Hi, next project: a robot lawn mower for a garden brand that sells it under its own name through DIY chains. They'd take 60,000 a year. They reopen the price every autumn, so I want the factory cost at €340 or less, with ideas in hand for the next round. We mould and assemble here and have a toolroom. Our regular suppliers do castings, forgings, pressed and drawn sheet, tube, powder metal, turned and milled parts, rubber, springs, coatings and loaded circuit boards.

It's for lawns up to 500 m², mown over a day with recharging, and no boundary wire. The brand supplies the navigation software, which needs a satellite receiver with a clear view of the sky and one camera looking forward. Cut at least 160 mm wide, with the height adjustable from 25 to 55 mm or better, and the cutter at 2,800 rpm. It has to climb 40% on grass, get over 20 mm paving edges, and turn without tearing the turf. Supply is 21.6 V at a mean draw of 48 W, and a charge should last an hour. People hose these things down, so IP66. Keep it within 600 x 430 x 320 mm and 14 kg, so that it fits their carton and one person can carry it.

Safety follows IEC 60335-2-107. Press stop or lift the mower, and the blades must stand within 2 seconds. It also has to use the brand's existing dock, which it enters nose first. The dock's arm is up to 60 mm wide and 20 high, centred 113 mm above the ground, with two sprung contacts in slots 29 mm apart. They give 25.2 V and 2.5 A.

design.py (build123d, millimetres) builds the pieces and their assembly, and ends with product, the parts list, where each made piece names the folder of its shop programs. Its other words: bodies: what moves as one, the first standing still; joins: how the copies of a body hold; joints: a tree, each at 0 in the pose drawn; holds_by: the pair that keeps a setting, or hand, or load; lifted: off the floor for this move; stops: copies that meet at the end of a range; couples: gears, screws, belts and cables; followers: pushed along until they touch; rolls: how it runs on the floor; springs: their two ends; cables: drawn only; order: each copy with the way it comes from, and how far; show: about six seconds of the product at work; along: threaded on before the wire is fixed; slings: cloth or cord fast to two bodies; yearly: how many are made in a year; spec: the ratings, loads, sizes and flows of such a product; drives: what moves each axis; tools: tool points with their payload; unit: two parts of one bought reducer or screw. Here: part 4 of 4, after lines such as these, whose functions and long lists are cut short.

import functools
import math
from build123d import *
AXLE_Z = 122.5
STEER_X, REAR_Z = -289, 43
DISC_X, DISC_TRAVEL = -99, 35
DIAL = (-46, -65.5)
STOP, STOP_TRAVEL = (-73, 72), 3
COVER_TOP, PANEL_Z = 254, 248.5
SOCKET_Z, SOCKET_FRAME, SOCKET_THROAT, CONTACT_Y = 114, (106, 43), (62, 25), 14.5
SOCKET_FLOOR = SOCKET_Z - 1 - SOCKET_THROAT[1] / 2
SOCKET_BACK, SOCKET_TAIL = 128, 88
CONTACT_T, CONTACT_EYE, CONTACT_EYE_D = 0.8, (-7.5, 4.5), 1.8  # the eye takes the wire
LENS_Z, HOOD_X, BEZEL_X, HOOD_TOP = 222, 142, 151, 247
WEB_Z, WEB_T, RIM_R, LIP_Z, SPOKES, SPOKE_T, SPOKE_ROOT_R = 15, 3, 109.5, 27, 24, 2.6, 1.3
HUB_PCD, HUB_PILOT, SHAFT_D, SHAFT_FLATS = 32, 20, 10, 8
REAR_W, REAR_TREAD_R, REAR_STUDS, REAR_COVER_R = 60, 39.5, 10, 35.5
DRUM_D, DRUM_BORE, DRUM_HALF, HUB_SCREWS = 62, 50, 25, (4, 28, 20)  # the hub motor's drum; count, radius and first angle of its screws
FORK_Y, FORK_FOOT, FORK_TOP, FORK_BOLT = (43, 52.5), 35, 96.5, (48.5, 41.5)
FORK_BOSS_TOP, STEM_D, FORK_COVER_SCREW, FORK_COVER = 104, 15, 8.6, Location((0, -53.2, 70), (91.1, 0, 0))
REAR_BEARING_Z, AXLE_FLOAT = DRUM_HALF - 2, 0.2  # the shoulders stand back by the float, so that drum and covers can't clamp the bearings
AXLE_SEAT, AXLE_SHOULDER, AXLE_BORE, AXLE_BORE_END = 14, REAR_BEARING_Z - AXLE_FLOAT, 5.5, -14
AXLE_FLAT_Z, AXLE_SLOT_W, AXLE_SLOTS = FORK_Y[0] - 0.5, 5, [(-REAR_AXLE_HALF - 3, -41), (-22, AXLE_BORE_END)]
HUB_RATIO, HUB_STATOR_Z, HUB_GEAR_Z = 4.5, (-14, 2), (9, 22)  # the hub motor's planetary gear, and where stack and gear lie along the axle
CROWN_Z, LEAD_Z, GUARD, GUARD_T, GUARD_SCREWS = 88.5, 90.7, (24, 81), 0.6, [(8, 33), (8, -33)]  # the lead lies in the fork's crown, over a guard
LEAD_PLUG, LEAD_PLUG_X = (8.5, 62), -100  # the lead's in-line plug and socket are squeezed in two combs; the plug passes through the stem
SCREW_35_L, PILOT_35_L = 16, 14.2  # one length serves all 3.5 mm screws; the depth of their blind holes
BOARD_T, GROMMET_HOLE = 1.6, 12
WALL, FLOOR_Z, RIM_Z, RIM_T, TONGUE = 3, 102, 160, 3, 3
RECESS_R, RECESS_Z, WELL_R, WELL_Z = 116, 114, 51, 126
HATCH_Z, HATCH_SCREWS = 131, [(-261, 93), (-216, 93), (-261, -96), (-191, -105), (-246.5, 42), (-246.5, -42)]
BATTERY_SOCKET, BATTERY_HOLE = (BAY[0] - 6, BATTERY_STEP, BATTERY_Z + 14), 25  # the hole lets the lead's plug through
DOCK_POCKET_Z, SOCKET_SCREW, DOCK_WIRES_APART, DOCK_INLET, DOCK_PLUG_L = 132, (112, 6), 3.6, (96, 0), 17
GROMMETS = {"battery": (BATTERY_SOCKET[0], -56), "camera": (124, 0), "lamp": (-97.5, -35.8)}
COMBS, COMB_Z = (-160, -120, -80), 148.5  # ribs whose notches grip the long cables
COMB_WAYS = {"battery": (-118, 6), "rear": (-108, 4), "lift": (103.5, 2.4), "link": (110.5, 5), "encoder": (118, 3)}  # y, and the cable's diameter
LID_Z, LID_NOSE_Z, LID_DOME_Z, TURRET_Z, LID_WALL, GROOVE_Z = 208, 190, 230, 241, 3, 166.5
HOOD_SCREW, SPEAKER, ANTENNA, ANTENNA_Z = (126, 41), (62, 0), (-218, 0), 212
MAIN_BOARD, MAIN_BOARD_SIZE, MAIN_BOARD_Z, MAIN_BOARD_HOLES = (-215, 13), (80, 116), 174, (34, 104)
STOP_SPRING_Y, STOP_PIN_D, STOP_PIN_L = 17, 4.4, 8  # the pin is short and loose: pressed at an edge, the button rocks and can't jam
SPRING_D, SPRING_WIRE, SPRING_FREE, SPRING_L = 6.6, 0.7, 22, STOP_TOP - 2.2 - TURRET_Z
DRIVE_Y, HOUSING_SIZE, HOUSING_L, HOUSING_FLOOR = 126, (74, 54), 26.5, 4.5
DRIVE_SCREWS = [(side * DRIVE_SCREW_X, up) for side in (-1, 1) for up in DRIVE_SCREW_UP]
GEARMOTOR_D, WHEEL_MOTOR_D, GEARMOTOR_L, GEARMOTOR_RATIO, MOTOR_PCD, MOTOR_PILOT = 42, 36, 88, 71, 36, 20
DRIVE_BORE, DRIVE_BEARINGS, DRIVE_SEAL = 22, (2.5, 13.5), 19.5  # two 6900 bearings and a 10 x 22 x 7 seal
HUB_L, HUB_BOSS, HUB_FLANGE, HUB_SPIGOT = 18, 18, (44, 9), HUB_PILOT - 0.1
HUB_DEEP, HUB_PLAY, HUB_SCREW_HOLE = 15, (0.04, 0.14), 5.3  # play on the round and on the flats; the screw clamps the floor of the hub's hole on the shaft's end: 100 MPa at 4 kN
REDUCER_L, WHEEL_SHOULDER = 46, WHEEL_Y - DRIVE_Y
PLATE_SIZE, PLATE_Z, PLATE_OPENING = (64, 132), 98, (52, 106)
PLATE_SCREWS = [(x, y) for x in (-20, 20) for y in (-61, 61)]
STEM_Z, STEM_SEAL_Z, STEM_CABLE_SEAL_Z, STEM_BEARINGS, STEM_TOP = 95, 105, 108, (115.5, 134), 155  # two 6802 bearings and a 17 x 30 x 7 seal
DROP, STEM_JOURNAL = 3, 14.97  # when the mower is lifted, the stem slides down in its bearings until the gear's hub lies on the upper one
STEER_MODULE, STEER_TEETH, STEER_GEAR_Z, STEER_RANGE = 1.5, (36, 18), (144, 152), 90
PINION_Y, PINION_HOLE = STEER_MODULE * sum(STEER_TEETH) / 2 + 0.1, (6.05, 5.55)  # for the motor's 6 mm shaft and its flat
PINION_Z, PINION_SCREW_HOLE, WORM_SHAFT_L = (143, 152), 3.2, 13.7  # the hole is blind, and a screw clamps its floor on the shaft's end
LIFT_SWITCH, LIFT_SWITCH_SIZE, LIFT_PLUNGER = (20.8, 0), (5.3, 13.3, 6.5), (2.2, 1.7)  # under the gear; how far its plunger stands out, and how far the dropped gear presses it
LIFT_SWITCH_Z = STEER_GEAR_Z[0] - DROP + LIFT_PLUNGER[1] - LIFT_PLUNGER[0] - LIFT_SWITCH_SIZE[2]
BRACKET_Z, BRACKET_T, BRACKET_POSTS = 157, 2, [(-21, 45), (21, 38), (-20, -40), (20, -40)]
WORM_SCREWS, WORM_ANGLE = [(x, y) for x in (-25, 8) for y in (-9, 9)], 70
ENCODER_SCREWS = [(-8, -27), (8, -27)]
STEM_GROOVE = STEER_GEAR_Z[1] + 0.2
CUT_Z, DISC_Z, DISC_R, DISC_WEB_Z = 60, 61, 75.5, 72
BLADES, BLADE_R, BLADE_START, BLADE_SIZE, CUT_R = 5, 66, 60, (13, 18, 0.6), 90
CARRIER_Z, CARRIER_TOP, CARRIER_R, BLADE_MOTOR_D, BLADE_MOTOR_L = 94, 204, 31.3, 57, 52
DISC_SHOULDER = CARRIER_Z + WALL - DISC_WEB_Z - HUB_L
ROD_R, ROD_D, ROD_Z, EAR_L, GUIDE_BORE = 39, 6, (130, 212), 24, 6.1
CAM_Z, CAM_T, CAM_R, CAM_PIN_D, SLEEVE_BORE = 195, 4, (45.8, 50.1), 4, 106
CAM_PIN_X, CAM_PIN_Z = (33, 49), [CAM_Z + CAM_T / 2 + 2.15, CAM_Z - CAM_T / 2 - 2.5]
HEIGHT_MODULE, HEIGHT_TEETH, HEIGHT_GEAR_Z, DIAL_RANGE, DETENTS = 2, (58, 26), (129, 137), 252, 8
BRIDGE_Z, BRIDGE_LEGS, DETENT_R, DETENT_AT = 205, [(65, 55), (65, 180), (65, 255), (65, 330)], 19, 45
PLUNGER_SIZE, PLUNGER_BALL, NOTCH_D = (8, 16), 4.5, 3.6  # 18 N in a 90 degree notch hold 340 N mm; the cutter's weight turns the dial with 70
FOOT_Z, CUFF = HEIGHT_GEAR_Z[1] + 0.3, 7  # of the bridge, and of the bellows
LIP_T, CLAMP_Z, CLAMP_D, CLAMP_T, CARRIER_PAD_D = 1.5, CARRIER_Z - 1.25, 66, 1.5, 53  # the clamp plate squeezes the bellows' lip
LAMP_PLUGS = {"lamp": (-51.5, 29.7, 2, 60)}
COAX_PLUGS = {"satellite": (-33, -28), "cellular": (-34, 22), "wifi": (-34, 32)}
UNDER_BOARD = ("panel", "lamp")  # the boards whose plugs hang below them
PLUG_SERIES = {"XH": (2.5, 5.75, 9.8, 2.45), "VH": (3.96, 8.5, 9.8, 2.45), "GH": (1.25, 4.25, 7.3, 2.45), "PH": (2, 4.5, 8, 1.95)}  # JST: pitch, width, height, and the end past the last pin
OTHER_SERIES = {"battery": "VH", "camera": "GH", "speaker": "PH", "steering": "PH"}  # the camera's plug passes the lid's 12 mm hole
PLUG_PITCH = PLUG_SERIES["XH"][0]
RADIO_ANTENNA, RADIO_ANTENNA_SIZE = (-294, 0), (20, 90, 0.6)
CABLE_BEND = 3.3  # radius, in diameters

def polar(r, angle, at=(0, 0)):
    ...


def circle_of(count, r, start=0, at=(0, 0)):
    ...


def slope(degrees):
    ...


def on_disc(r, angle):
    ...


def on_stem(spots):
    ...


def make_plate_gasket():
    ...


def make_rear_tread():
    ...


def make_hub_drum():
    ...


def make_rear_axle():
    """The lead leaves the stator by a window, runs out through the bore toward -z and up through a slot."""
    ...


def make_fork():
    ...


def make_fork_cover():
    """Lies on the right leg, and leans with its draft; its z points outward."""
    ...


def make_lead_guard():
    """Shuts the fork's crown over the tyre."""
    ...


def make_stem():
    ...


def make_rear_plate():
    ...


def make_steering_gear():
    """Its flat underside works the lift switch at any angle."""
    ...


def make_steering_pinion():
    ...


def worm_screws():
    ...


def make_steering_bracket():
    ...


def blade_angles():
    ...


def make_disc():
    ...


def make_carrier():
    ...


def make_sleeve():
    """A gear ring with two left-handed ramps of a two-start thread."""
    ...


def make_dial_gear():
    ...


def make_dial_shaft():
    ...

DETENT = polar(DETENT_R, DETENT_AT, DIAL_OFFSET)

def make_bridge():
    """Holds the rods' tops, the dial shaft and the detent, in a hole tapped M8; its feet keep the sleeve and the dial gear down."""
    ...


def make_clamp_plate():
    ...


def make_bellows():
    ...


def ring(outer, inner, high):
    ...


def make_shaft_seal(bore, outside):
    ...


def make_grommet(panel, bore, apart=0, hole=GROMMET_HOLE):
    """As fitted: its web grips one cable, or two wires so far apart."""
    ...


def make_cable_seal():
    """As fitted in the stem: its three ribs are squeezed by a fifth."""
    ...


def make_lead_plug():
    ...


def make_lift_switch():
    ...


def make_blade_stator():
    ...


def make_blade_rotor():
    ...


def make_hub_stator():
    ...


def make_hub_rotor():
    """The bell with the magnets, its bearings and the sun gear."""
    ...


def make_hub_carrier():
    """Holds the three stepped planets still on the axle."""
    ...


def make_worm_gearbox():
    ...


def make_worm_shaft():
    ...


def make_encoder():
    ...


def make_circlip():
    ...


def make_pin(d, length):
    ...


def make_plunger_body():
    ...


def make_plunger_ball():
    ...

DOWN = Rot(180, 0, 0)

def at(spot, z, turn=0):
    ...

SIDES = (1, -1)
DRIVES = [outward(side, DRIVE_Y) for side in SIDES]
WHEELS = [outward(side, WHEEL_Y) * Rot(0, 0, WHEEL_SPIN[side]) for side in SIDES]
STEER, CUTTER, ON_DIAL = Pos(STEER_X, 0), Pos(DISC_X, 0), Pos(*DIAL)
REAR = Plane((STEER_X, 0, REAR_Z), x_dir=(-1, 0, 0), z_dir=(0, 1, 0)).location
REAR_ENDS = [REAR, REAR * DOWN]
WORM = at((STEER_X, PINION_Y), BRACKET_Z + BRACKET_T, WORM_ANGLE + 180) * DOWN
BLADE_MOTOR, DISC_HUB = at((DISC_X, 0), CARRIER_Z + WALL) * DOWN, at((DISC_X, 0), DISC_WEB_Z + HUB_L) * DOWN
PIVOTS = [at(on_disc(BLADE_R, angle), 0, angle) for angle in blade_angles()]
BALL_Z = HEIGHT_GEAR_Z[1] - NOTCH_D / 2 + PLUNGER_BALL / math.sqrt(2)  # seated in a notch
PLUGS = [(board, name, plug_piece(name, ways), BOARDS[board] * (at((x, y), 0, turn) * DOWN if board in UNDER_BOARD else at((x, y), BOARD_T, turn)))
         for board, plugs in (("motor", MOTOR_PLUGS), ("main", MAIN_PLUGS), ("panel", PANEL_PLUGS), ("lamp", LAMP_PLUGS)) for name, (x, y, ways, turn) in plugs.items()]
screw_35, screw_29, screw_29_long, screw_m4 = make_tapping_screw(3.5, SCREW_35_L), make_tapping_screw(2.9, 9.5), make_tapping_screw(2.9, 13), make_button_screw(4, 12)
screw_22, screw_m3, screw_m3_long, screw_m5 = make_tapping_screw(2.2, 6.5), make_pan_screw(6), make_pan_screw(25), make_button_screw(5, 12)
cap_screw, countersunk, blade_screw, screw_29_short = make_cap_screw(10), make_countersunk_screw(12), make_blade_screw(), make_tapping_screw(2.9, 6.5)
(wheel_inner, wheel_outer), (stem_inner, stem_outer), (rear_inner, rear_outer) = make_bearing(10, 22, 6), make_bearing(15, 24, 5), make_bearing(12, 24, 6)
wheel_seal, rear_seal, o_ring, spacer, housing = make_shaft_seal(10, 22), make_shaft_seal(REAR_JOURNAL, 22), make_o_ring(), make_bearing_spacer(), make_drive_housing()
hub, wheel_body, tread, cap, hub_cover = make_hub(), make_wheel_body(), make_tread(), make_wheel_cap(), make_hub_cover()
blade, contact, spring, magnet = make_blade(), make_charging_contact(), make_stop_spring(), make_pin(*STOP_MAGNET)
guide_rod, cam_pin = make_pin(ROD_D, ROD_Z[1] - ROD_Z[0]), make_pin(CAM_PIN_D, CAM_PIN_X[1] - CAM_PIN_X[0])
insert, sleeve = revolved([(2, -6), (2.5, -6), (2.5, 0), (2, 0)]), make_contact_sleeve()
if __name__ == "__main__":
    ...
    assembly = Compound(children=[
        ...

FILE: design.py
        *[place * Pos(0, 0, z) * wheel_outer for place in DRIVES for z in DRIVE_BEARINGS],  # Wheel bearing outer
        *[place * Pos(0, 0, z) * wheel_inner for place in DRIVES for z in DRIVE_BEARINGS],  # Wheel bearing inner
        *[place * Pos(0, 0, DRIVE_BEARINGS[0] + 6) * spacer for place in DRIVES],  # Bearing spacer
        *[place * Pos(0, 0, DRIVE_SEAL + 7) * DOWN * wheel_seal for place in DRIVES],  # Wheel shaft seal
        *[place * at(spot, HOUSING_FLOOR) * cap_screw for place in DRIVES for spot in circle_of(4, MOTOR_PCD / 2, 45)],  # Gearmotor screw
        *[place * at(spot, HOUSING_FLOOR) * screw_35 for place in DRIVES for spot in DRIVE_SCREWS],  # Drive screw
        *[place * hub for place in WHEELS + [DISC_HUB]],  # Hub
        *[place * Pos(0, 0, HUB_L) * screw_m5 for place in WHEELS + [DISC_HUB]],  # Hub screw
        *[place * at(spot, WEB_Z + WEB_T) * screw_m4 for place in WHEELS + [DISC_HUB] for spot in circle_of(3, HUB_PCD / 2)],  # Flange screw
        *[place * wheel_body for place in WHEELS],  # Wheel body
        *[place * tread for place in WHEELS],  # Tread
        *[place * cap for place in WHEELS],  # Wheel cap
        STEER * make_rear_plate(),  # Rear plate-1
        STEER * at(LIFT_SWITCH, LIFT_SWITCH_Z) * make_lift_switch(),  # Lift switch-1
        STEER * at(LIFT_SWITCH, LIFT_SWITCH_Z + LIFT_SWITCH_SIZE[2] + LIFT_PLUNGER[0] - 5) * make_pin(2.2, 5),  # Lift switch plunger-1
        at((STEER_X, 0), FLOOR_Z - 1) * make_plate_gasket(),  # Plate gasket-1
        *[at(spot, PLATE_Z) * DOWN * screw_29_long for spot in on_stem(PLATE_SCREWS)],  # Plate screw
        *[STEER * Pos(0, 0, z) * stem_outer for z in STEM_BEARINGS],  # Stem bearing outer
        *[STEER * Pos(0, 0, z) * stem_inner for z in STEM_BEARINGS],  # Stem bearing inner
        STEER * Pos(0, 0, STEM_SEAL_Z) * make_shaft_seal(17, 30),  # Stem seal-1
        STEER * make_stem(),  # Stem-1
        STEER * Pos(0, 0, STEM_CABLE_SEAL_Z) * make_cable_seal(),  # Stem cable seal-1
        STEER * make_steering_gear(),  # Steering gear-1
        STEER * Pos(0, 0, STEM_GROOVE) * Rot(0, 0, 180) * make_circlip(),  # Stem circlip-1
        STEER * Pos(0, 0, STEER_GEAR_Z[1]) * ring(40, 26, 2.5),  # Encoder ring-1
        STEER * Pos(0, 0, BRACKET_Z + BRACKET_T) * make_encoder(),  # Steering encoder-1
        STEER * Pos(0, 0, BRACKET_Z) * make_steering_bracket(),  # Steering bracket-1
        STEER * Pos(0, 0, BRACKET_Z + BRACKET_T) * DOWN * make_grommet(BRACKET_T, 9),  # Bracket grommet-1
        WORM * make_worm_gearbox(),  # Steering motor-1
        WORM * make_worm_shaft(),  # Steering motor shaft-1
        at((STEER_X, PINION_Y), 0, WORM_ANGLE + 180) * make_steering_pinion(),  # Steering pinion-1
        at((STEER_X, PINION_Y), PINION_Z[0]) * DOWN * screw_m3,  # Pinion screw-1
        *[at(spot, BRACKET_Z) * DOWN * screw_m3 for spot in on_stem(worm_screws() + ENCODER_SCREWS)],  # Steering motor screw
        *[at(spot, BRACKET_Z + BRACKET_T) * screw_29_long for spot in on_stem(BRACKET_POSTS)],  # Bracket screw
        STEER * make_fork(),  # Fork-1

        STEER * Pos(0, 0, CROWN_Z - GUARD_T) * make_lead_guard(),  # Lead guard-1
        *[STEER * at(spot, CROWN_Z - GUARD_T) * DOWN * screw_29_short for spot in GUARD_SCREWS],  # Lead guard screw
        Location((LEAD_PLUG_X, COMB_WAYS["rear"][0], COMB_Z), (0, 90, 0)) * make_lead_plug(),  # Rear lead plug-1
        STEER * FORK_COVER * make_fork_cover(),  # Fork cover-1
        *[STEER * FORK_COVER * Pos(side * FORK_COVER_SCREW, 0, 1.8) * screw_29 for side in SIDES],  # Fork cover screw
        *[Location((STEER_X - 12, side * FORK_BOLT[0], FORK_BOLT[1]), (0, -90, 0)) * screw_m3_long for side in SIDES],  # Axle screw
        REAR * make_rear_axle(),  # Rear axle-1
        REAR * Pos(0, 0, AXLE_SLOTS[1][0] - 14) * ring(AXLE_BORE - 0.04, 4, 12),  # Axle sealant-1
        REAR * make_hub_stator(),  # Hub motor stator-1
        REAR * make_hub_rotor(),  # Hub motor rotor-1
        REAR * make_hub_carrier(),  # Hub motor planets-1
        REAR * Pos(0, 0, HUB_GEAR_Z[0]) * ring(DRUM_BORE - 0.06, 44, HUB_GEAR_Z[1] - HUB_GEAR_Z[0]),  # Hub motor ring gear-1
        REAR * make_hub_drum(),  # Hub drum-1
        REAR * make_rear_tread(),  # Rear tread-1
        *[place * hub_cover for place in REAR_ENDS],  # Hub cover
        *[place * Pos(0, 0, REAR_BEARING_Z) * rear_outer for place in REAR_ENDS],  # Rear bearing outer
        *[place * Pos(0, 0, REAR_BEARING_Z) * rear_inner for place in REAR_ENDS],  # Rear bearing inner
        *[place * Pos(0, 0, REAR_BEARING_Z + 13) * DOWN * rear_seal for place in REAR_ENDS],  # Rear shaft seal
        *[place * at(spot, REAR_W / 2 - 0.09) * countersunk for place in REAR_ENDS for spot in circle_of(*HUB_SCREWS)],  # Hub cover screw
        *[at((DISC_X, side * ROD_R), ROD_Z[0]) * guide_rod for side in SIDES],  # Guide rod
        CUTTER * make_carrier(),  # Carrier-1
        BLADE_MOTOR * Pos(0, 0, 0.75) * o_ring,  # Blade motor O-ring-1
        *[Location((DISC_X + side * CAM_PIN_X[0], 0, z), (0, side * 90, 0)) * cam_pin for z in CAM_PIN_Z for side in SIDES],  # Cam pin
        CUTTER * make_sleeve(),  # Height sleeve-1
        ON_DIAL * make_dial_gear(),  # Dial gear-1
        ON_DIAL * make_dial_shaft(),  # Dial shaft-1
        at(DIAL, LID_DOME_Z + 7) * DOWN * make_shaft_seal(8, 22),  # Dial seal-1
        CUTTER * make_bridge(),  # Bridge-1
        *[at(on_disc(*leg), FOOT_Z + WALL) * screw_35 for leg in BRIDGE_LEGS],  # Bridge screw
        CUTTER * at(DETENT, FOOT_Z) * DOWN * make_plunger_body(),  # Detent plunger-1
        CUTTER * at(DETENT, BALL_Z) * make_plunger_ball(),  # Detent ball-1
        CUTTER * make_bellows(),  # Bellows-1
        CUTTER * Pos(0, 0, WELL_Z - 6) * ring(76.8, 74.4, 4.6),  # Bellows tie-1
        CUTTER * Pos(0, 0, CLAMP_Z - CLAMP_T) * make_clamp_plate(),  # Clamp plate-1
        BLADE_MOTOR * make_blade_stator(),  # Blade motor stator-1
        BLADE_MOTOR * make_blade_rotor(),  # Blade motor rotor-1
        *[CUTTER * at(spot, CLAMP_Z - CLAMP_T) * DOWN * screw_m4 for spot in circle_of(4, MOTOR_PCD / 2, 45)],  # Blade motor screw
        CUTTER * make_disc(),  # Cutting disc-1
        *[place * Pos(0, 0, DISC_Z) * DOWN * insert for place in PIVOTS],  # Blade insert
        *[place * Pos(0, 0, CUT_Z - 0.2) * blade for place in PIVOTS],  # Blade
        *[place * Pos(0, 0, DISC_Z - 1.2) * DOWN * blade_screw for place in PIVOTS],  # Blade screw
    ])


def copies(name, *numbers):
    return [f"{name}-{n}" for n in (range(1, numbers[0] + 1) if len(numbers) == 1 else range(numbers[0], numbers[1] + 1))]


def made(folder, material, finish, **more):
    return {"folder": folder, "material": material, "finish": finish, **more}


def unit(name, material, finish, grams, **more):
    return {"bought": name, "material": material, "finish": finish, "grams": grams, **more}


def thread(d, pitch, start, end, male=False):
    return {"male": male, "d": d, "pitch": pitch, "from": list(start), "to": list(end)}


def put(names, way=None, travel=40, **more):
    step = {"put": [names] if isinstance(names, str) else names, **more}
    return step | ({"from": list(way), "travel": travel} if way else {})


def plug_copy(board, name):
    piece = next(kind for b, n, kind, _ in PLUGS if (b, n) == (board, name))
    return f"{piece}-{[(b, n) for b, n, kind, _ in PLUGS if kind == piece].index((board, name)) + 1}"


def at_plug(board, name, rise, side=0):
    """The back of a plug, and the corner at which its lead turns, so far from it. side: which of two wires."""
    place = next(p for b, n, _, p in PLUGS if (b, n) == (board, name))
    pitch, _, high, _ = PLUG_SERIES[OTHER_SERIES.get(name, "XH")]
    return [tuple((place * Pos(side * pitch / 2, 0, high + z)).position) for z in (0, rise)]


def cable(d, finish, *corners, bodies=()):
    """A cable along straight runs between corners, bent round each. bodies: what carries its first corners, if not the frame."""
    points, owners = [Vector(corner) for corner in corners], [*bodies, *["frame"] * len(corners)]
    ways = [(b - a).normalized() for a, b in zip(points, points[1:])]
    through = [(owners[0], points[0], ways[0])]
    for owner, point, before, after in zip(owners[1:], points[1:], ways, ways[1:]):
        leg = CABLE_BEND * d * slope(before.get_angle(after) / 2)
        through += [(owner, point - before * leg, before), (owner, point + after * leg, after)] if leg > 0.2 else [(owner, point, after)]
    through.append((owners[len(points) - 1], points[-1], ways[-1]))
    through = [a for a, b in zip(through, through[1:]) if (a[1] - b[1]).length > 1] + through[-1:]
    return {"d": d, "finish": finish, "through": [[owner, [round(v, 2) for v in point], [round(v, 3) for v in way]] for owner, point, way in through]}


WIRES = ((1, "black rubber"), (-1, "red rubber"))


def cables():
    """Leads between lid and tub have the slack to lift the lid by 80 mm; those of charging socket and light ring lie in a loop.
    Grommets and the stem's seal are threaded on by the harness maker, and each plug passes its grommet's hole.
    The rear motor's lead goes into the axle bare end first, and is soldered to the stator there."""
    to = lambda *plug: at_plug(*plug)[::-1]
    over = lambda spot, *heights: [(*spot, z) for z in heights]
    comb = lambda name, *xs: [(x, COMB_WAYS[name][0], COMB_Z) for x in xs]
    coax = lambda name, z: over((MAIN_BOARD[0] + COAX_PLUGS[name][0], MAIN_BOARD[1] + COAX_PLUGS[name][1]), z, MAIN_BOARD_Z + BOARD_T)
    lamp = lambda side: polar(side * PLUG_PITCH / 2, LAMP_PLUGS["lamp"][3], GROMMETS["lamp"])
    motor_end, dock, leg, radio = DRIVE_Y - GEARMOTOR_L, DOCK_INLET[0], -FORK_Y[1], RADIO_ANTENNA[0] + 7
    coil = [(-16, -16, CARRIER_Z + WALL + BLADE_MOTOR_L), (-16, -16, 164), (16, -16, 173), (16, 16, 182), (-16, 16, 191), (-16, 16, 220.5)]  # slack for the cutter's travel
    worm_end = [tuple((WORM * Pos(x, 0, -12.5)).position) for x in (-64.9, -75.5)]
    (pack_x, pack_y, pack_z), apart, eye_z = BATTERY_SOCKET, DOCK_WIRES_APART / 2, SOCKET_FLOOR + CONTACT_EYE[1]
    lift = lambda *corners: [(STEER_X + LIFT_SWITCH[0] + x, y, LIFT_SWITCH_Z + 5) for x, y in corners]
    return [
        cable(6, "red rubber", (pack_x, pack_y - PLUG_SERIES["VH"][2], pack_z), *over(GROMMETS["battery"], pack_z, 190),
              (-214, -104, 180), *comb("battery", -190, -62), (-20, -104, 166), (62, -100, 178), *to("motor", "battery", 21)),
        *[cable(2, colour, (SOCKET_BACK - 13, side * CONTACT_Y, eye_z), (108, side * CONTACT_Y, eye_z), (108, side * 30, eye_z + 2), (91, side * 30, eye_z + 2), (91, side * 14, eye_z + 2),
                *over((dock, side * apart), eye_z + 2, DOCK_POCKET_Z - DOCK_PLUG_L)) for side, colour in WIRES],
        *[cable(2, colour, (dock + 4, side * apart, 140), *over((136.3, 4 + side * apart), 140, 163), *to("motor", "socket", 8.6, side)) for side, colour in WIRES],
        *[cable(5, "black rubber", (4, side * motor_end, AXLE_Z + 6), (4, side * (motor_end - 17), AXLE_Z + 6), (4, side * (motor_end - 17), 172), *to("motor", name, 17.6))
          for side, name in ((1, "left"), (-1, "right"))],
        cable(5, "black rubber", *[(DISC_X + x, y, z) for x, y, z in coil], (2, 14, 220.5), (28, 40, 193), *to("motor", "blade", 24), bodies=["carrier"] * 3),
        cable(4, "black rubber", (STEER_X, HUB_STATOR_Z[0] - 0.6, REAR_Z + 7.2), (STEER_X, -20.5, REAR_Z), (STEER_X, leg, REAR_Z), (STEER_X, leg, LEAD_Z), (STEER_X, 0, LEAD_Z), *over((STEER_X, 0), STEM_CABLE_SEAL_Z + 12, 188),
              (-268, -84, 188), (-225, -96, 156), *comb("rear", -178, LEAD_PLUG_X - LEAD_PLUG[1] / 2), bodies=["fork"] * 6),
        cable(4, "black rubber", *comb("rear", LEAD_PLUG_X + LEAD_PLUG[1] / 2, -60), (-10, -96, 186), *to("motor", "rear", 32)),
        cable(2.4, "white rubber", *lift((0, LIFT_SWITCH_SIZE[1] / 2), (0, 17), (10, 30), (11, 62)), (-240, 76, 152), (-200, COMB_WAYS["lift"][0], 152), *comb("lift", -180, -62), (-20, 92, 172), (90, 78, 176), *to("motor", "lift", 18)),
        cable(3, "black rubber", *worm_end, (84, worm_end[1][1], BRACKET_Z + BRACKET_T + 12.5), *to("motor", "steering", 14.8)),
        cable(3, "grey rubber", *over((STEER_X - 8, -24), BRACKET_Z + BRACKET_T + 6, 191), (STEER_X - 8, 68, 191), (-262, 100, 191), *comb("encoder", -185, -60), (50, 104, 184), *to("motor", "encoder", 22)),
        cable(5, "grey rubber", *at_plug("motor", "link", 23), (62, 84, 182), *comb("link", -68, -138), (-170, 100, 198), *to("main", "link", 19)),
        cable(3.5, "yellow rubber", *at_plug("motor", "stop", 13), (72, 54, 168), (0, 74, 168), (-55, 96, 184), *to("panel", "stop", 15)),
        cable(4, "grey rubber", *at_plug("panel", "panel", 27), (-70, 104, 194), (-130, 104, 194), (-150, 66, 198), *to("main", "panel", 14.5)),
        cable(3.2, "grey rubber", (HOOD_X - 7, 0, 208.5), *over(GROMMETS["camera"], 208.5, 173), (45, -88, 192), (-158, -88, 199), *to("main", "camera", 16)),
        *[cable(1.2, colour, (BEZEL_X - 4.2, 12 + side, 238.6), *over((133, 12 + side), 238.6, 226), (HOOD_X - 2.6, 12 + side, 226)) for side, colour in WIRES],
        *[cable(1.2, colour, *over((SPEAKER[0], side), LID_Z - LID_WALL - 5.5, 193), (0, side - 79, 196), (-140, side - 79, 194), *to("main", "speaker", 10.3, side)) for side, colour in WIRES],
        *[cable(1.2, colour, *at_plug("lamp", "lamp", 5, side), (-170 - side, -20 + side, 241.5), (-170 - side, -50 - side, 236 + side), *over(lamp(side), 236 + side, 218.5), (-150 - side, -76 - side, 218.5),
                *to("main", "lamp", 33 + side, side)) for side, colour in WIRES],
        cable(1.2, "black rubber", *over(ANTENNA, ANTENNA_Z - 5, 200), (-212, -58, 200), (-262, -62, 200), *coax("satellite", 200)),
        *[cable(1.2, "black rubber", *over((radio, y), LID_Z - LID_WALL - RADIO_ANTENNA_SIZE[2], 198), *[(*corner, 198) for corner in slack], *coax(name, 198))
          for name, y, slack in (("cellular", 25, [(-306, -25), (-278, -32)]), ("wifi", 38, [(-298, 84), (-265, 90)]))],
    ]


UP, BELOW, AHEAD, BEHIND, LEFT, RIGHT = (0, 0, 1), (0, 0, -1), (1, 0, 0), (-1, 0, 0), (0, 1, 0), (0, -1, 0)
GREY_BLUE, CHARCOAL, BLACK, ORANGE = "#b4c2d3 plastic", "#3a3a3c plastic", "#232324 plastic", "#ff6a1e plastic"
WHEEL_MOTOR = "brushless motor with planetary gearbox, 42 mm, 24 V 25 W, three stages 71:1, 4 N m, Hall sensor encoder"
BLADE_MOTOR_NAME = "brushless motor 57 mm, 18 V 55 W, 3000 rpm, 0.18 N m, sealed bearings, Hall sensor encoder"
HUB_MOTOR = "outer-rotor brushless hub motor kit 50 x 40 with planetary gearbox 4.5:1, 24 V 20 W, 1.2 N m, Hall sensor encoder"
WORM_MOTOR = "DC motor with worm gearbox, 24 V 4 W, 30 rpm, 0.5 N m, 6 mm D output"
PLUNGER_NAME = "ball plunger M8 x 16, slot, steel, 15 to 30 N, with thread lock"
SWITCH_NAME = "sealed microswitch 13.3 x 5.3, pin plunger, normally closed, 0.75 N, 1.4 mm overtravel, gold contacts, with leads"
FACE_THREADS = [thread(4, 0.7, (*spot, 0), (*spot, -8)) for spot in circle_of(4, MOTOR_PCD / 2, 45)]
shaft_thread = lambda shoulder: [thread(5, 0.8, (0, 0, shoulder + HUB_DEEP), (0, 0, shoulder + HUB_DEEP - 14))]


def drive_steps(n, out):
    """The shaft is drawn into the bearings by its M5 thread, against a hollow anvil on the second inner ring. The seal follows, over a fitting sleeve."""
    inner, outer = copies("Wheel bearing inner", 2 * n - 1, 2 * n), copies("Wheel bearing outer", 2 * n - 1, 2 * n)
    back = [-v for v in out]
    return [{"group": f"drive {n}", "steps": [
        put(f"Drive housing-{n}"), put([inner[0], outer[0]], out), put(f"Bearing spacer-{n}", out), put([inner[1], outer[1]], out),
        put([f"Wheel reducer-{n}", f"Wheel motor stator-{n}", f"Wheel motor rotor-{n}", f"Wheel reducer output-{n}"], back, 60),
        put(copies("Gearmotor screw", 4 * n - 3, 4 * n), out), put(f"Wheel shaft seal-{n}", out), put(f"Drive O-ring-{n}", back, 100)]},
        put(f"@drive {n}", out, 110), put(copies("Drive screw", 4 * n - 3, 4 * n), out)]


def hub_cover_steps(n, out):
    back = [-v for v in out]
    return [{"group": f"hub cover {n}", "steps": [put(f"Hub cover-{n}"), put(f"Rear shaft seal-{n}", back), put([f"Rear bearing inner-{n}", f"Rear bearing outer-{n}"], back)]}]


def wheel_steps(n, out):
    return [put(f"Hub-{n}", out), put(f"Hub screw-{n}", out),
            {"group": f"wheel {n}", "steps": [put(f"Wheel body-{n}"), put(f"Tread-{n}", in_place="poured")]},  # injected over the body in a second mould
            put(f"@wheel {n}", out, 60), put(copies("Flange screw", 3 * n - 2, 3 * n), out), put(f"Wheel cap-{n}", out)]


def board_steps(board, *more):
    return {"group": f"{board} board", "steps": [put(f"{board.capitalize()} board-1"), put([plug_copy(b, n) for b, n, _, _ in PLUGS if b == board], BELOW if board in UNDER_BOARD else UP, 15), *more]}


product = {
    "name": "Three-wheel-drive robotic lawn mower",
    "yearly": 60000,
    "pieces": {
        "Tub": made("tub", "PP-GF30", BLACK), "Lid": made("lid", "PC-ABS", BLACK), "Rim seal": made("rim_seal", "foam", "black foam"),
        "Hatch": made("hatch", "PC-ABS", BLACK), "Battery pad": made("battery_pad", "foam", "black foam"),
        **{f"{name} gasket": made(f"{name.lower()}_gasket", "foam", "black foam") for name in ("Hatch", "Plate", "Hood")},  # these and the rim seal are closed-cell EPDM sponge
        "Shell": made("shell", "ASA", GREY_BLUE), "Top cover": made("top_cover", "ASA", CHARCOAL), "Skirt": made("skirt", "ASA", CHARCOAL),
        "Bumper": made("bumper", "ASA", BLACK), "Bumper band": made("bumper_band", "ASA", GREY_BLUE),
        "Charging socket": made("charging_socket", "PA6-GF30 V0", BLACK), "Charging contact": made("charging_contact", "phosphor bronze", "gold"),
        "Camera hood": made("camera_hood", "ASA", GREY_BLUE), "Camera bezel": made("camera_bezel", "ASA", GREY_BLUE), "Camera window": made("camera_window", "PC", "clear"),
        "Dial surround": made("dial_surround", "ASA", "silver paint"), "Light ring": made("light_ring", "PC", "#6f7dff plastic"),
        "Dial scale": made("dial_scale", "ASA", "#141415 plastic"), "Knob": made("knob", "ASA", BLACK),
        "Stop button": made("stop_button", "ASA", "#f2453d plastic"), "Stop spring": made("stop_spring", "stainless spring steel 301", "stainless steel"), "Keypad": made("keypad", "PC", "#1b1b1e plastic"),
        "Display window": made("display_window", "PC", "#1b1b1e clear"), "Key mat": made("key_mat", "rubber EPDM", "#2a2a2c rubber"),
        "Motor board": made("motor_board", "FR4", "green"), "Main board": made("main_board", "FR4", "green"), "Panel board": made("panel_board", "FR4", "black"), "Lamp board": made("lamp_board", "FR4", "white"),
        "Heat sink": made("heat_sink", "aluminium 6063-T6", "black anodised aluminium"),
        "Drive housing": made("drive_housing", "aluminium A380", "black paint"),
        "Bearing spacer": made("bearing_spacer", "sintered stainless steel", "stainless steel"), "Hub": made("hub", "sintered stainless steel", "stainless steel"),
        "Wheel body": made("wheel_body", "PA6-GF30", BLACK), "Tread": made("tread", "TPU", ORANGE), "Wheel cap": made("wheel_cap", "ASA", CHARCOAL),
        "Rear plate": made("rear_plate", "PA6-GF30", BLACK), "Stem": made("stem", "stainless steel 303", "stainless steel"),
        "Steering gear": made("steering_gear", "sintered stainless steel", "stainless steel"), "Steering pinion": made("steering_pinion", "sintered stainless steel", "stainless steel"),
        "Steering bracket": made("steering_bracket", "galvanised steel DX51D", "zinc steel"), "Fork": made("fork", "aluminium A380", "black paint"), "Fork cover": made("fork_cover", "PA6-GF30", BLACK),
        "Lead guard": made("lead_guard", "stainless steel 304", "stainless steel"), "Rear axle": made("rear_axle", "stainless steel 303", "blackened steel"), "Hub drum": made("hub_drum", "mild steel S235", "zinc steel"),
        "Hub cover": made("hub_cover", "aluminium A380", "black paint"), "Rear tread": made("rear_tread", "rubber EPDM", "#ff6a1e rubber"),
        "Carrier": made("carrier", "PA6-GF30", BLACK), "Height sleeve": made("sleeve", "acetal (POM)", "white plastic"), "Dial gear": made("dial_gear", "PA6", "#d8d2b8 plastic"),
        "Dial shaft": made("dial_shaft", "stainless steel 303", "stainless steel"), "Bridge": made("bridge", "PP-GF30", CHARCOAL), "Bellows": made("bellows", "rubber EPDM", "black rubber"),
        "Clamp plate": made("clamp_plate", "stainless steel 304", "stainless steel"), "Cutting disc": made("disc", "PA6-GF30", CHARCOAL), "Blade": made("blade", "stainless steel 420", "stainless steel"),
        "Battery": unit("lithium-ion battery pack 21.6 V 3 Ah, six 18650 cells, 15 A, with protection circuit and thermistor", "plastic", "#2b4a7a plastic", 400),
        "Vent membrane": unit("pressure vent patch 15 x 10, PTFE membrane on a PP fleece, for ultrasonic welding", "PP", "#1a1a1a plastic", 0.04),
        "Battery grommet": unit("sealing grommet for a 25 mm hole, 3 mm panel, EPDM, for a 6 mm cable", "rubber", "black rubber", 2.5),
        **{f"{name} grommet": unit(f"sealing grommet for a 12 mm hole, 3 mm panel, EPDM, for {leads}", "rubber", "black rubber", 1)
           for name, leads in (("Camera", "a 3.2 mm cable"), ("Lamp", "two 1.2 mm wires"))},
        "Dock inlet": unit("sealed panel socket M12 x 0.75 with O-ring and leads, 2 poles, 5 A, IP67", "nylon", BLACK, 3, threads=[thread(12, 0.75, (0, 0, 0), (0, 0, 7), True)]),
        "Dock inlet nut": unit("thin nut M12 x 0.75", "brass", "nickel", 2, threads=[thread(12, 0.75, (0, 0, 0), (0, 0, 3))]),
        "Dock plug": unit("sealed push-in plug with leads, keyed, 2 poles, 5 A, IP67", "nylon", BLACK, 3),
        "Contact sleeve": unit("heat-shrink sleeve 6.4 x 10, adhesive-lined", "rubber", "black rubber", 0.15),
        "Rear lead plug": unit("moulded in-line plug and socket, keyed, 8 poles, 3 A, 8.5 across", "rubber", "black rubber", 6),
        "Lift switch": unit(SWITCH_NAME, "plastic", BLACK, 0.7), "Lift switch plunger": unit(SWITCH_NAME, "plastic", "white plastic", 0.03),
        "Stem cable seal": unit("ribbed cable seal, silicone, for a 4 mm cable in a 10 mm bore", "silicone", "red rubber", 0.7),
        "Axle sealant": unit("neutral silicone sealant, 0.15 ml", "silicone", "grey rubber", 0.15),
        "Bracket grommet": unit("rubber cable grommet, hole 12, bore 9, for 2 mm sheet", "rubber", "black rubber", 1),
        "Camera": unit("camera module, colour, 140 degree lens, USB, 5 V 1 W", "plastic", "#101012 plastic", 14), "Camera lamp": unit("LED light bar, white, 5 V 0.5 W", "plastic", "white plastic", 2),
        "Satellite antenna": unit("GNSS stacked patch antenna L1/L5, active, on a 72 mm ground plane", "ceramic", "#d9d4c4 plastic", 65),
        "Radio antenna": unit("self-adhesive flexible antenna, LTE and Wi-Fi, 90 x 20, two U.FL leads", "plastic", BLACK, 3),
        "Computer module": unit("Telit SE150A4 computer module with LTE, Wi-Fi and Bluetooth, 3.8 V 3 W", "plastic", "nickel", 10),
        "Thermal tape": unit("thermal pad, adhesive on both sides, 36 x 36 x 0.5", "silicone", "white rubber", 1.5),
        "Speaker": unit("small loudspeaker 36 x 5.5, 8 ohm, 0.5 W, waterproof cone", "steel", "zinc steel", 8), "Stop magnet": {"bought": "MAGNET 5x3"},
        "Speaker membrane": unit("acoustic vent 32 across, water-repellent PTFE membrane on a self-adhesive ring, IP67", "plastic", "#1a1a1a plastic", 0.1),
        **{f"Plug {ways}-way": unit(f"JST XH header and keyed plug, {ways} ways, 3 A", "plastic", "white plastic", 0.3 * ways) for ways in (2, 3, 4, 5, 6, 8, 9, 11)},
        "Small plug": unit("JST PH header and keyed plug, 2 ways, 2 A", "plastic", "white plastic", 0.3),
        "Battery plug": unit("JST VH header and keyed plug, 5 ways, 10 A each", "plastic", "white plastic", 3), "Camera plug": unit("JST GH header and keyed plug, 6 ways, 1 A", "plastic", "white plastic", 0.4),
        "Wheel reducer": unit(WHEEL_MOTOR, "steel", "blackened steel", 230, threads=FACE_THREADS), "Wheel motor stator": unit(WHEEL_MOTOR, "steel", "nickel", 200),
        "Wheel motor rotor": unit(WHEEL_MOTOR, "steel", "steel", 70), "Wheel reducer output": unit(WHEEL_MOTOR, "steel", "steel", 170, threads=shaft_thread(WHEEL_SHOULDER)),
        "Blade motor stator": unit(BLADE_MOTOR_NAME, "steel", "nickel", 410, threads=FACE_THREADS), "Blade motor rotor": unit(BLADE_MOTOR_NAME, "steel", "steel", 150, threads=shaft_thread(DISC_SHOULDER)),
        "Hub motor stator": unit(HUB_MOTOR, "steel", "copper", 150), "Hub motor rotor": unit(HUB_MOTOR, "steel", "nickel", 100),
        "Hub motor planets": unit(HUB_MOTOR, "steel", "steel", 60), "Hub motor ring gear": unit(HUB_MOTOR, "steel", "blackened steel", 42),
        "Steering motor": unit(WORM_MOTOR, "zinc alloy", "zinc alloy", 147, threads=[thread(3, 0.5, (*spot, 0), (*spot, -5)) for spot in WORM_SCREWS]),
        "Steering motor shaft": unit(WORM_MOTOR, "steel", "steel", 8.6, threads=[thread(3, 0.5, (0, 0, WORM_SHAFT_L), (0, 0, WORM_SHAFT_L - 7))]),
        "Steering encoder": unit("off-axis magnetic absolute encoder reader, 12 bit, 3.3 V", "plastic", BLACK, 5, threads=[thread(3, 0.5, (*spot, 0), (*spot, 5)) for spot in ENCODER_SCREWS]),
        "Encoder ring": unit("encoder ring magnet 40 x 26 x 2.5, magnetised across", "ferrite", "#303030 plastic", 9),
        "Detent plunger": unit(PLUNGER_NAME, "mild steel", "blackened steel", 4.79, threads=[thread(8, 1.25, (0, 0, -16), (0, 0, 0), True)]), "Detent ball": unit(PLUNGER_NAME, "hardened steel", "hardened steel", 0.372),
        **{f"{name} bearing {part}": {"bought": f"BEARING {size}"} for name, size in (("Wheel", 6900), ("Stem", 6802), ("Rear", 6901)) for part in ("inner", "outer")},
        **{name: unit(f"rotary shaft seal {size} x 7, type A, nbr", "rubber", "black rubber", 5)
           for name, size in (("Wheel shaft seal", "10 x 22"), ("Rear shaft seal", "12 x 22"), ("Stem seal", "17 x 30"), ("Dial seal", "8 x 22"))},
        "Drive O-ring": {"bought": "ORING 46x2"}, "Blade motor O-ring": {"bought": "ORING 46x2"},
        "Stem circlip": unit("shaft circlip DIN 471 15 x 1", "spring steel", "blackened steel", 0.7, flexible=True),
        "Guide rod": unit("hardened and ground linear shaft 6 h6 x 82", "stainless steel", "stainless steel", 18),
        "Cam pin": unit("grooved pin ISO 8741 4 x 16, half-length grooves, stainless", "stainless steel", "stainless steel", 1.6), "Blade insert": {"bought": "INSERT M4x6"},
        "Bellows tie": unit("cable tie 4.6 x 300", "nylon", BLACK, 1.5),
        "Blade screw": unit("mower blade shoulder screw M4 x 7, stainless, thread lock", "stainless steel", "stainless steel", 1.7, threads=[thread(4, 0.7, (0, 0, -1.2), (0, 0, -7), True)]),
        **{f"{name} screw": {"bought": size} for size, names in {"TAPPING 2.2x6.5": ("Camera",), "ISO7045 M3x6 with thread lock": ("Steering motor", "Pinion")}.items() for name in names},
        **{f"{name} screw": {"bought": size, "material": "stainless steel", "finish": "stainless steel"} for size, names in {
            f"TAPPING 3.5x{SCREW_35_L} A2": ("Rim", "Hatch", "Shell", "Cover", "Bumper", "Socket", "Hood", "Skirt", "Upper bumper", "Drive", "Bridge"),
            "TAPPING 2.9x13 A2": ("Surround", "Plate", "Bracket"), "TAPPING 2.9x9.5 A2": ("Board", "Panel board", "Antenna", "Fork cover"), "TAPPING 2.9x6.5 A2": ("Lead guard",),
            "ISO7380 M4x12 A2 with thread lock": ("Blade motor", "Flange"), "ISO7380 M5x12 A2 with thread lock": ("Hub",),
            "ISO10642 M3x12 A2 with thread lock": ("Hub cover",), "ISO7045 M3x25 A2 with thread lock": ("Axle",),
            "ISO4762 M4x10 A2 self-sealing under the head with thread lock": ("Gearmotor",)}.items() for name in names},
    },
    "bodies": {
        "frame": ["Tub-1"],
        **{f"{side} wheel": [f"{name}-{n}" for name in ("Wheel reducer output", "Bearing spacer", "Hub", "Hub screw", "Wheel body", "Tread", "Wheel cap")]
           + copies("Wheel bearing inner", 2 * n - 1, 2 * n) + copies("Flange screw", 3 * n - 2, 3 * n) for n, side in ((1, "left"), (2, "right"))},
        "left rotor": ["Wheel motor rotor-1"], "right rotor": ["Wheel motor rotor-2"],
        "stem rings": copies("Stem bearing inner", 2), "lift switch": ["Lift switch plunger-1"], "rear rotor": ["Hub motor rotor-1"],
        "fork": ["Fork-1", "Stem-1", "Stem cable seal-1", "Axle sealant-1", "Steering gear-1", "Stem circlip-1", "Encoder ring-1", "Fork cover-1", "Rear axle-1", "Hub motor stator-1", "Hub motor planets-1",
                 "Lead guard-1", *copies("Lead guard screw", 2), *copies("Rear bearing inner", 2), *copies("Fork cover screw", 2), *copies("Axle screw", 2)],
        "rear wheel": ["Hub drum-1", "Hub motor ring gear-1", "Rear tread-1", *copies("Hub cover", 2), *copies("Rear bearing outer", 2), *copies("Rear shaft seal", 2), *copies("Hub cover screw", 8)],
        "steering pinion": ["Steering pinion-1", "Steering motor shaft-1", "Pinion screw-1"],
        "dial": ["Dial gear-1", "Dial shaft-1", "Knob-1"], "sleeve": ["Height sleeve-1"], "detent": ["Detent ball-1"],
        "carrier": ["Carrier-1", "Blade motor stator-1", "Clamp plate-1", "Blade motor O-ring-1", *copies("Cam pin", 4), *copies("Blade motor screw", 4)],
        "disc": ["Cutting disc-1", "Blade motor rotor-1", "Hub-3", "Hub screw-3", *copies("Flange screw", 7, 9), *copies("Blade insert", BLADES), *copies("Blade screw", BLADES)],
        **{f"blade {n}": [f"Blade-{n}"] for n in range(1, BLADES + 1)},
        "stop button": ["Stop button-1", *copies("Stop magnet", 4)],
    },
    "joins": [
        ["Bumper band-1", "Bumper-1", "glue"], ["Camera bezel-1", "Camera hood-1", "weld"], ["Camera window-1", "Camera bezel-1", "glue"], ["Camera lamp-1", "Camera bezel-1", "glue"],
        ["Keypad-1", "Lid-1", "glue"], ["Display window-1", "Keypad-1", "glue"], ["Display window-1", "Lid-1", "glue"], ["Key mat-1", "Keypad-1", "glue"],
        ["Hatch gasket-1", "Hatch-1", "glue"], ["Plate gasket-1", "Rear plate-1", "glue"], ["Hood gasket-1", "Lid-1", "glue"],  # self-adhesive on one side
        ["Speaker-1", "Lid-1", "glue"], ["Speaker membrane-1", "Lid-1", "glue"], ["Radio antenna-1", "Lid-1", "glue"], ["Battery pad-1", "Battery-1", "glue"], ["Vent membrane-1", "Tub-1", "weld"], ["Dial seal-1", "Lid-1", "press"],
        *[[f"{name} grommet-1", f"{wall}-1", "snap"] for name, wall in (("Battery", "Tub"), ("Camera", "Lid"), ("Lamp", "Lid"), ("Bracket", "Steering bracket"))],
        *[[name, "Charging socket-1", how] for name in copies("Charging contact", 2) for how in ("press", "glue")], *[[name, "Stop button-1", "glue"] for name in copies("Stop magnet", 4)],
        ["Computer module-1", "Main board-1", "solder"], ["Thermal tape-1", "Computer module-1", "glue"], ["Heat sink-1", "Thermal tape-1", "glue"],
        ["Dock plug-1", "Dock inlet-1", "press"], ["Rear lead plug-1", "Tub-1", "clamp"], *[[f"Contact sleeve-{n}", f"Charging contact-{n}", "glue"] for n in (1, 2)], ["Lift switch-1", "Rear plate-1", "glue"],
        # Only a plug's header is soldered; the lead's housing latches in it, and comes out
        *[[plug_copy(board, name), f"{board.capitalize()} board-1", "solder"] for board, name, _, _ in PLUGS], ["Battery plug-2", "Battery-1", "solder"],
        # The inner rings of the wheels' bearings are a push fit on their shafts
        *[[f"Wheel bearing outer-{k}", f"Drive housing-{(k + 1) // 2}", "press"] for k in range(1, 5)], *[[f"Wheel bearing inner-{k}", f"Wheel reducer output-{(k + 1) // 2}", "press"] for k in range(1, 5)],

        *[join for n in (1, 2) for join in (
            [f"Wheel shaft seal-{n}", f"Drive housing-{n}", "press"], [f"Tread-{n}", f"Wheel body-{n}", "overmould"], [f"Wheel cap-{n}", f"Tread-{n}", "snap"],
            [f"Stem bearing outer-{n}", "Rear plate-1", "glue"], [f"Hub-{n}", f"Wheel reducer output-{n}", "glue"],  # retaining compound: the hubs don't rock when the wheels reverse
            [f"Rear bearing outer-{n}", f"Hub cover-{n}", "press"], [f"Rear shaft seal-{n}", f"Hub cover-{n}", "press"])],
        *[[name, "Hub drum-1", "glue"] for name in copies("Hub cover", 2)],  # a flange sealant; the screws hold the covers
        ["Stem seal-1", "Rear plate-1", "press"], ["Stem-1", "Fork-1", "press"], ["Stem cable seal-1", "Stem-1", "press"], ["Axle sealant-1", "Rear axle-1", "glue"],
        ["Encoder ring-1", "Steering gear-1", "glue"], ["Stem circlip-1", "Stem-1", "snap"], ["Hub motor ring gear-1", "Hub drum-1", "glue"],
        ["Hub motor stator-1", "Rear axle-1", "glue"], ["Hub motor planets-1", "Rear axle-1", "glue"],
        *[[name, "Carrier-1", "press"] for name in copies("Cam pin", 4)], ["Dial shaft-1", "Dial gear-1", "press"], ["Knob-1", "Dial shaft-1", "press"],
        *[[name, "Cutting disc-1", "press"] for name in copies("Blade insert", BLADES)],  # knurled, and sunk in hot
        ["Rear tread-1", "Hub drum-1", "press"], ["Bellows-1", "Tub-1", "press"], ["Bellows-1", "Carrier-1", "press"],  # the rubber is stretched over its seat
        ["Bellows tie-1", "Bellows-1", "tie"],
    ],
    "joints": [
        *[{"name": f"{side} {part}", "type": "hinge", "on": "frame", "moves": f"{side} {part}", "at": [0, way * y, AXLE_Z], "axis": [0, 1, 0]}
          for side, way in (("left", 1), ("right", -1)) for part, y in (("wheel", DRIVE_Y + 11), ("rotor", DRIVE_Y - 65))],
        {"name": "steering", "type": "hinge", "on": "frame", "moves": "stem rings", "at": [STEER_X, 0, 127], "axis": [0, 0, 1], "range": [-STEER_RANGE, STEER_RANGE]},
        {"name": "drop", "type": "slide", "on": "stem rings", "moves": "fork", "at": [STEER_X, 0, 127], "axis": [0, 0, -1], "range": [0, DROP], "holds_by": "load", "lifted": True},
        {"name": "lift switch", "type": "slide", "on": "frame", "moves": "lift switch", "at": [STEER_X + LIFT_SWITCH[0], 0, LIFT_SWITCH_Z + 5], "axis": [0, 0, -1], "range": [0, LIFT_PLUNGER[0]]},
        {"name": "steering pinion", "type": "hinge", "on": "frame", "moves": "steering pinion", "at": [STEER_X, PINION_Y, BRACKET_Z + 5], "axis": [0, 0, 1]},
        *[{"name": name, "type": "hinge", "on": "fork", "moves": name, "at": [STEER_X, 0, REAR_Z], "axis": [0, 1, 0]} for name in ("rear wheel", "rear rotor")],
        {"name": "dial", "type": "hinge", "on": "frame", "moves": "dial", "at": [*DIAL, BRIDGE_Z], "axis": [0, 0, 1], "range": [0, DIAL_RANGE], "holds_by": ["Detent ball-1", "Dial gear-1"]},
        {"name": "sleeve", "type": "hinge", "on": "frame", "moves": "sleeve", "at": [DISC_X, 0, HEIGHT_GEAR_Z[0] + 3], "axis": [0, 0, 1]},
        {"name": "detent", "type": "slide", "on": "frame", "moves": "detent", "at": [DISC_X + DETENT[0], DETENT[1], FOOT_Z], "axis": [0, 0, 1],
         "range": [0, round(FOOT_Z - BALL_Z + PLUNGER_BALL / 2, 2)]},
        {"name": "height", "type": "slide", "on": "frame", "moves": "carrier", "at": [DISC_X, 0, CAM_Z], "axis": [0, 0, 1], "range": [-DISC_TRAVEL, 0]},
        {"name": "disc", "type": "hinge", "on": "carrier", "moves": "disc", "at": [DISC_X, 0, CARRIER_Z + 20], "axis": [0, 0, 1]},
        *[{"name": f"blade {n + 1}", "type": "hinge", "on": "disc", "moves": f"blade {n + 1}", "at": [*on_disc(BLADE_R, angle), CUT_Z], "axis": [0, 0, 1], "holds_by": "load"} for n, angle in enumerate(blade_angles())],
        {"name": "stop", "type": "slide", "on": "frame", "moves": "stop button", "at": [*STOP, PANEL_Z], "axis": [0, 0, -1], "range": [0, STOP_TRAVEL]},  # it also rocks, until its flange meets the lid
    ],
    "stops": [{"joint": "dial", "at": end, "between": ["Dial gear-1", "Tub-1"]} for end in (0, DIAL_RANGE)]
    + [{"joint": "drop", "at": 0, "between": ["Stem-1", "Stem bearing inner-1"]}, {"joint": "drop", "at": DROP, "between": ["Steering gear-1", "Stem bearing inner-2"]}]
    + [{"joint": "stop", "at": 0, "between": ["Stop button-1", "Top cover-1"]}, {"joint": "stop", "at": STOP_TRAVEL, "between": ["Stop button-1", "Lid-1"]}],
    "couples": [
        *[{"follows": f"{side} rotor", "drive": f"{side} wheel", "ratio": GEARMOTOR_RATIO, "between": [f"Wheel motor rotor-{n}", f"Wheel reducer output-{n}"], "unit": True} for n, side in ((1, "left"), (2, "right"))],
        {"follows": "steering pinion", "drive": "steering", "ratio": -STEER_TEETH[0] / STEER_TEETH[1], "between": ["Steering pinion-1", "Steering gear-1"]},
        {"follows": "rear rotor", "drive": "rear wheel", "ratio": -HUB_RATIO, "between": ["Hub motor rotor-1", "Hub motor ring gear-1"], "unit": True},
        {"follows": "sleeve", "drive": "dial", "ratio": -HEIGHT_TEETH[1] / HEIGHT_TEETH[0], "between": ["Height sleeve-1", "Dial gear-1"]},
    ],
    "followers": [{"joint": "height", "between": ["Cam pin-1", "Height sleeve-1"], "toward": -1}, {"joint": "detent", "between": ["Detent ball-1", "Dial gear-1"], "toward": -1},
                  {"joint": "lift switch", "between": ["Lift switch plunger-1", "Steering gear-1"], "toward": -1}],
    "slings": [["Bellows-1", "frame", "carrier"]],  # a rubber bellows that unfolds; the dial's stops end the travel before it is taut
    "springs": [{"copy": f"Stop spring-{n + 1}", "from": ["frame", [STOP[0], STOP[1] + side * STOP_SPRING_Y, TURRET_Z]],
                 "to": ["stop button", [STOP[0], STOP[1] + side * STOP_SPRING_Y, TURRET_Z + SPRING_L]]} for n, side in enumerate(SIDES)],
    "rolls": {"along": [1, 0, 0], "wheels": [["left wheel", "Tread-1"], ["right wheel", "Tread-2"], ["rear wheel", "Rear tread-1"]]},
    "drives": [
        *[{"joint": f"{side} wheel", "by": [f"Wheel motor stator-{n}", f"Wheel motor rotor-{n}"], "rated": 3.6, "peak": 7, "speed": 282} for n, side in ((1, "left"), (2, "right"))],
        {"joint": "rear wheel", "by": ["Hub motor stator-1", "Hub motor rotor-1"], "rated": 1.2, "peak": 2.2, "speed": 800},
        {"joint": "steering", "by": ["Steering motor-1", "Steering motor shaft-1"], "rated": 0.95, "peak": 1.9, "speed": 80},
        {"joint": "disc", "by": ["Blade motor stator-1", "Blade motor rotor-1"], "rated": 0.15, "peak": 0.19, "speed": 16800},
    ],
    # Rails: 21.6 V from the battery, 12.9 A at the peak of all drives, through two pins a pole, a 15 A fuse and the main switch on the motor board; 12 V 0.1 A (gate drivers), 5 V 3 A
    # and 3.3 V 0.3 A from the motor board; 3.8 V 2 A and 3.3 V 0.4 A from the main board. The power key turns the main switch on, the controller holds it, and off nothing draws current.
    # Dock: 25.2 V 2.5 A through the two contacts, 2 wires. The controller opens the charge switch when the pack is full, or outside 5 to 45 C by its thermistor (fifth core of the battery's cable).
    # Wheel motors (2.3 A peak) and hub motor (2.5 A): an L6234 bridge each; blade motor (4 A): three IRF7341 on IRS2104 drivers. Phases and Hall sensors share one 8-core cable a motor; the blade motor's has 11 cores, two a phase.
    # Brakes: whenever its bridge is off, a motor works through diodes into a resistor; the blade into 3.3 ohms at up to 5.1 A, to stand in 2 s. They need neither controller nor supply.
    # Steering motor (1 A): DRV8871, 2 cores. Steering encoder: I2C to the motor board's controller, 4 cores.
    # Stop button: four Hall switches in two channels on the panel board, 6 cores with the panel's 5 V and the power key to the motor board, whose gates turn off all bridges.
    # The button springs back; the controller stays stopped until a key is pressed.
    # Lift switch: 2 cores to the same gates; open, it turns off the blade's bridge. Tilt and knocks: an inertial sensor on the motor board, and the wheels' currents.
    # Motor board to main board: 5 V, a serial line, and the computer's power key and reset, 9 cores. Panel board to main board: I2C, 5 cores. Camera: USB and its lamp, 6 cores.
    # Light ring and speaker: 2 cores each from the main board. Antennas: three coaxial leads.
    "cables": cables(),
    "tools": [{"on": "Cutting disc-1", "at": [DISC_X, 0, CUT_Z], "payload_kg": 0}],
    "order": [
        put("Tub-1"), put(["Vent membrane-1", "Battery grommet-1"], UP), put("Dock inlet-1", BELOW), put("Dock inlet nut-1", UP),
        board_steps("main", put("Computer module-1", UP), put("Thermal tape-1", UP), put("Heat sink-1", UP)), put("@main board", UP), put(copies("Board screw", 5, 8), UP),
        put(copies("Guide rod", 2), UP), put("Bellows-1", BELOW, 60), put("Bellows tie-1", in_place="tied"),
        {"group": "carrier", "steps": [put("Carrier-1"), put("Cam pin-3", AHEAD), put("Cam pin-4", BEHIND), put("Blade motor O-ring-1", UP, 120),
                                       put(["Blade motor stator-1", "Blade motor rotor-1"], UP, 140)]},
        put("@carrier", UP, 150), put("Clamp plate-1", BELOW), put(copies("Blade motor screw", 4), BELOW),
        put("Height sleeve-1", UP, 90), put("Cam pin-1", AHEAD, 20), put("Cam pin-2", BEHIND, 20),
        {"group": "dial", "steps": [put("Dial gear-1"), put("Dial shaft-1", UP)]}, put("@dial", UP, 90), put("Bridge-1", UP, 140), put(copies("Bridge screw", len(BRIDGE_LEGS)), UP, 90),
        put(["Detent plunger-1", "Detent ball-1"], UP, 90),
        *drive_steps(1, LEFT), *drive_steps(2, RIGHT),
        {"group": "battery", "steps": [put("Battery-1"), put("Battery pad-1", UP), put("Battery plug-2", RIGHT)]}, put("@battery", BELOW, 70),
        {"group": "hatch", "steps": [put("Hatch-1"), put("Hatch gasket-1", UP)]}, put("@hatch", BELOW, 70), put(copies("Hatch screw", len(HATCH_SCREWS)), BELOW),
        *hub_cover_steps(1, LEFT), *hub_cover_steps(2, RIGHT),
        {"group": "rear axle", "steps": [put("Rear axle-1"), put(["Hub motor stator-1", "Hub motor rotor-1", "Hub motor planets-1"], LEFT, 80), put("Axle sealant-1", in_place="poured")]},
        {"group": "rear wheel", "steps": [put("Hub drum-1"), put("Rear tread-1", LEFT, 70), put("@hub cover 2", RIGHT), put(copies("Hub cover screw", 5, 8), RIGHT),
                                          put("@rear axle", LEFT, 110), put("Hub motor ring gear-1", LEFT, 50), put("@hub cover 1", LEFT), put(copies("Hub cover screw", 4), LEFT)]},
        {"group": "fork", "steps": [put("Fork-1"), put("Stem-1", UP), put("Stem cable seal-1", BELOW), put("Lead guard-1", BELOW, 60), put(copies("Lead guard screw", 2), BELOW),
                                    put("@rear wheel", BELOW, 60), put(copies("Axle screw", 2), BEHIND), put("Fork cover-1", RIGHT), put(copies("Fork cover screw", 2), RIGHT)]},
        {"group": "rear plate", "steps": [put("Rear plate-1"), put(["Stem bearing inner-1", "Stem bearing outer-1"], BELOW), put("Stem seal-1", BELOW),
                                          put(["Stem bearing inner-2", "Stem bearing outer-2"], UP), put("Plate gasket-1", UP, 70), put(["Lift switch-1", "Lift switch plunger-1"], UP)]},
        put("@rear plate", BELOW, 70), put(copies("Plate screw", 4), BELOW), put("@fork", BELOW, 70), put("Steering gear-1", UP), put("Stem circlip-1", UP), put("Encoder ring-1", UP),
        {"group": "steering motor", "steps": [put("Steering bracket-1"), put("Bracket grommet-1", UP), put(["Steering motor-1", "Steering motor shaft-1"], UP), put("Steering encoder-1", UP),
                                              put(copies("Steering motor screw", 6), BELOW), put("Steering pinion-1", BELOW), put("Pinion screw-1", BELOW)]},
        put("@steering motor", UP), put(copies("Bracket screw", 4), UP),
        put("Rear lead plug-1", UP), board_steps("motor"), put("@motor board", UP), put(copies("Board screw", 4), UP),
        {"group": "camera", "steps": [put("Camera bezel-1"), put(["Camera window-1", "Camera lamp-1"], BEHIND), put("Camera-1", BEHIND), put(copies("Camera screw", 2), BEHIND), put("Camera hood-1", BEHIND)]},
        board_steps("panel"), {"group": "keypad", "steps": [put("Keypad-1"), put(["Display window-1", "Key mat-1"], BELOW)]},
        {"group": "lid", "steps": [put("Lid-1"), put("Rim seal-1", BELOW), put(["Camera grommet-1", "Lamp grommet-1"], UP), put("Dial seal-1", UP), put(["Speaker-1", "Radio antenna-1"], BELOW, 60), put("Satellite antenna-1", BELOW, 70),
                                   put(copies("Antenna screw", 3), BELOW, 70), put("@panel board", BELOW, 90), put(copies("Panel board screw", 4), BELOW, 90), put("@keypad", UP),
                                   put(["Hood gasket-1", "Speaker membrane-1"], UP), put("@camera", UP), put(copies("Hood screw", 2), UP, 70)]},
        put("@lid", UP, 120), put(copies("Rim screw", 6), BELOW, 70),
        put(copies("Stop spring", 2), UP), {"group": "stop button", "steps": [put("Stop button-1"), put(copies("Stop magnet", 4), BELOW)]}, put("@stop button", UP),
        board_steps("lamp"),
        {"group": "top", "steps": [put("Top cover-1"), put("Light ring-1", UP), put("@lamp board", UP), put("Dial scale-1", UP), put("Dial surround-1", UP), put(copies("Surround screw", 3), BELOW),
                                   put("Shell-1", BELOW, 70), put(copies("Cover screw", 6), BELOW, 70)]},
        put("@top", UP, 120), put(copies("Shell screw", 6), BELOW, 110), put("Knob-1", UP),
        put("Skirt-1", BEHIND, 260), put(copies("Skirt screw", 6), BELOW, 110),
        {"group": "bumper", "steps": [put("Bumper-1"), put("Bumper band-1", AHEAD, 60)]}, put("@bumper", AHEAD, 110), put(copies("Upper bumper screw", 2), BELOW, 100), put(copies("Bumper screw", 2), BELOW),
        {"group": "socket", "steps": [put("Charging socket-1"), put(copies("Charging contact", 2), AHEAD, 70), put(copies("Contact sleeve", 2), BEHIND, 15)]},
        put("Dock plug-1", BELOW), put("@socket", AHEAD, 90), put(copies("Socket screw", 2), BELOW),
        *wheel_steps(1, LEFT), *wheel_steps(2, RIGHT),
        put("Hub-3", BELOW), put("Hub screw-3", BELOW),
        {"group": "disc", "steps": [put("Cutting disc-1"), put(copies("Blade insert", BLADES), BELOW), put(copies("Blade", BLADES), BELOW), put(copies("Blade screw", BLADES), BELOW)]},
        put("@disc", BELOW), put(copies("Flange screw", 7, 9), BELOW),
    ],
    "show": [
        {"move": {"dial": 180}, "seconds": 1}, {"light": True, "seconds": 0.3}, {"move": {"roll": 450, "disc": 2160}, "seconds": 2, "steady": True},
        {"move": {"steering": 90, "disc": 2880}, "seconds": 0.8}, {"move": {"steering": -90, "disc": 3960}, "seconds": 1.2},
        {"move": {"steering": 0, "disc": 4680}, "seconds": 0.8}, {"move": {"stop": STOP_TRAVEL}, "seconds": 0.3},
    ],
    "spec": {"size": [545, 385, 285], "grams": 12050, "volts": 21.6, "watts": 48, "run_hours": 1, "ip": 66, "use": "outdoor", "rpm": 2800},
}
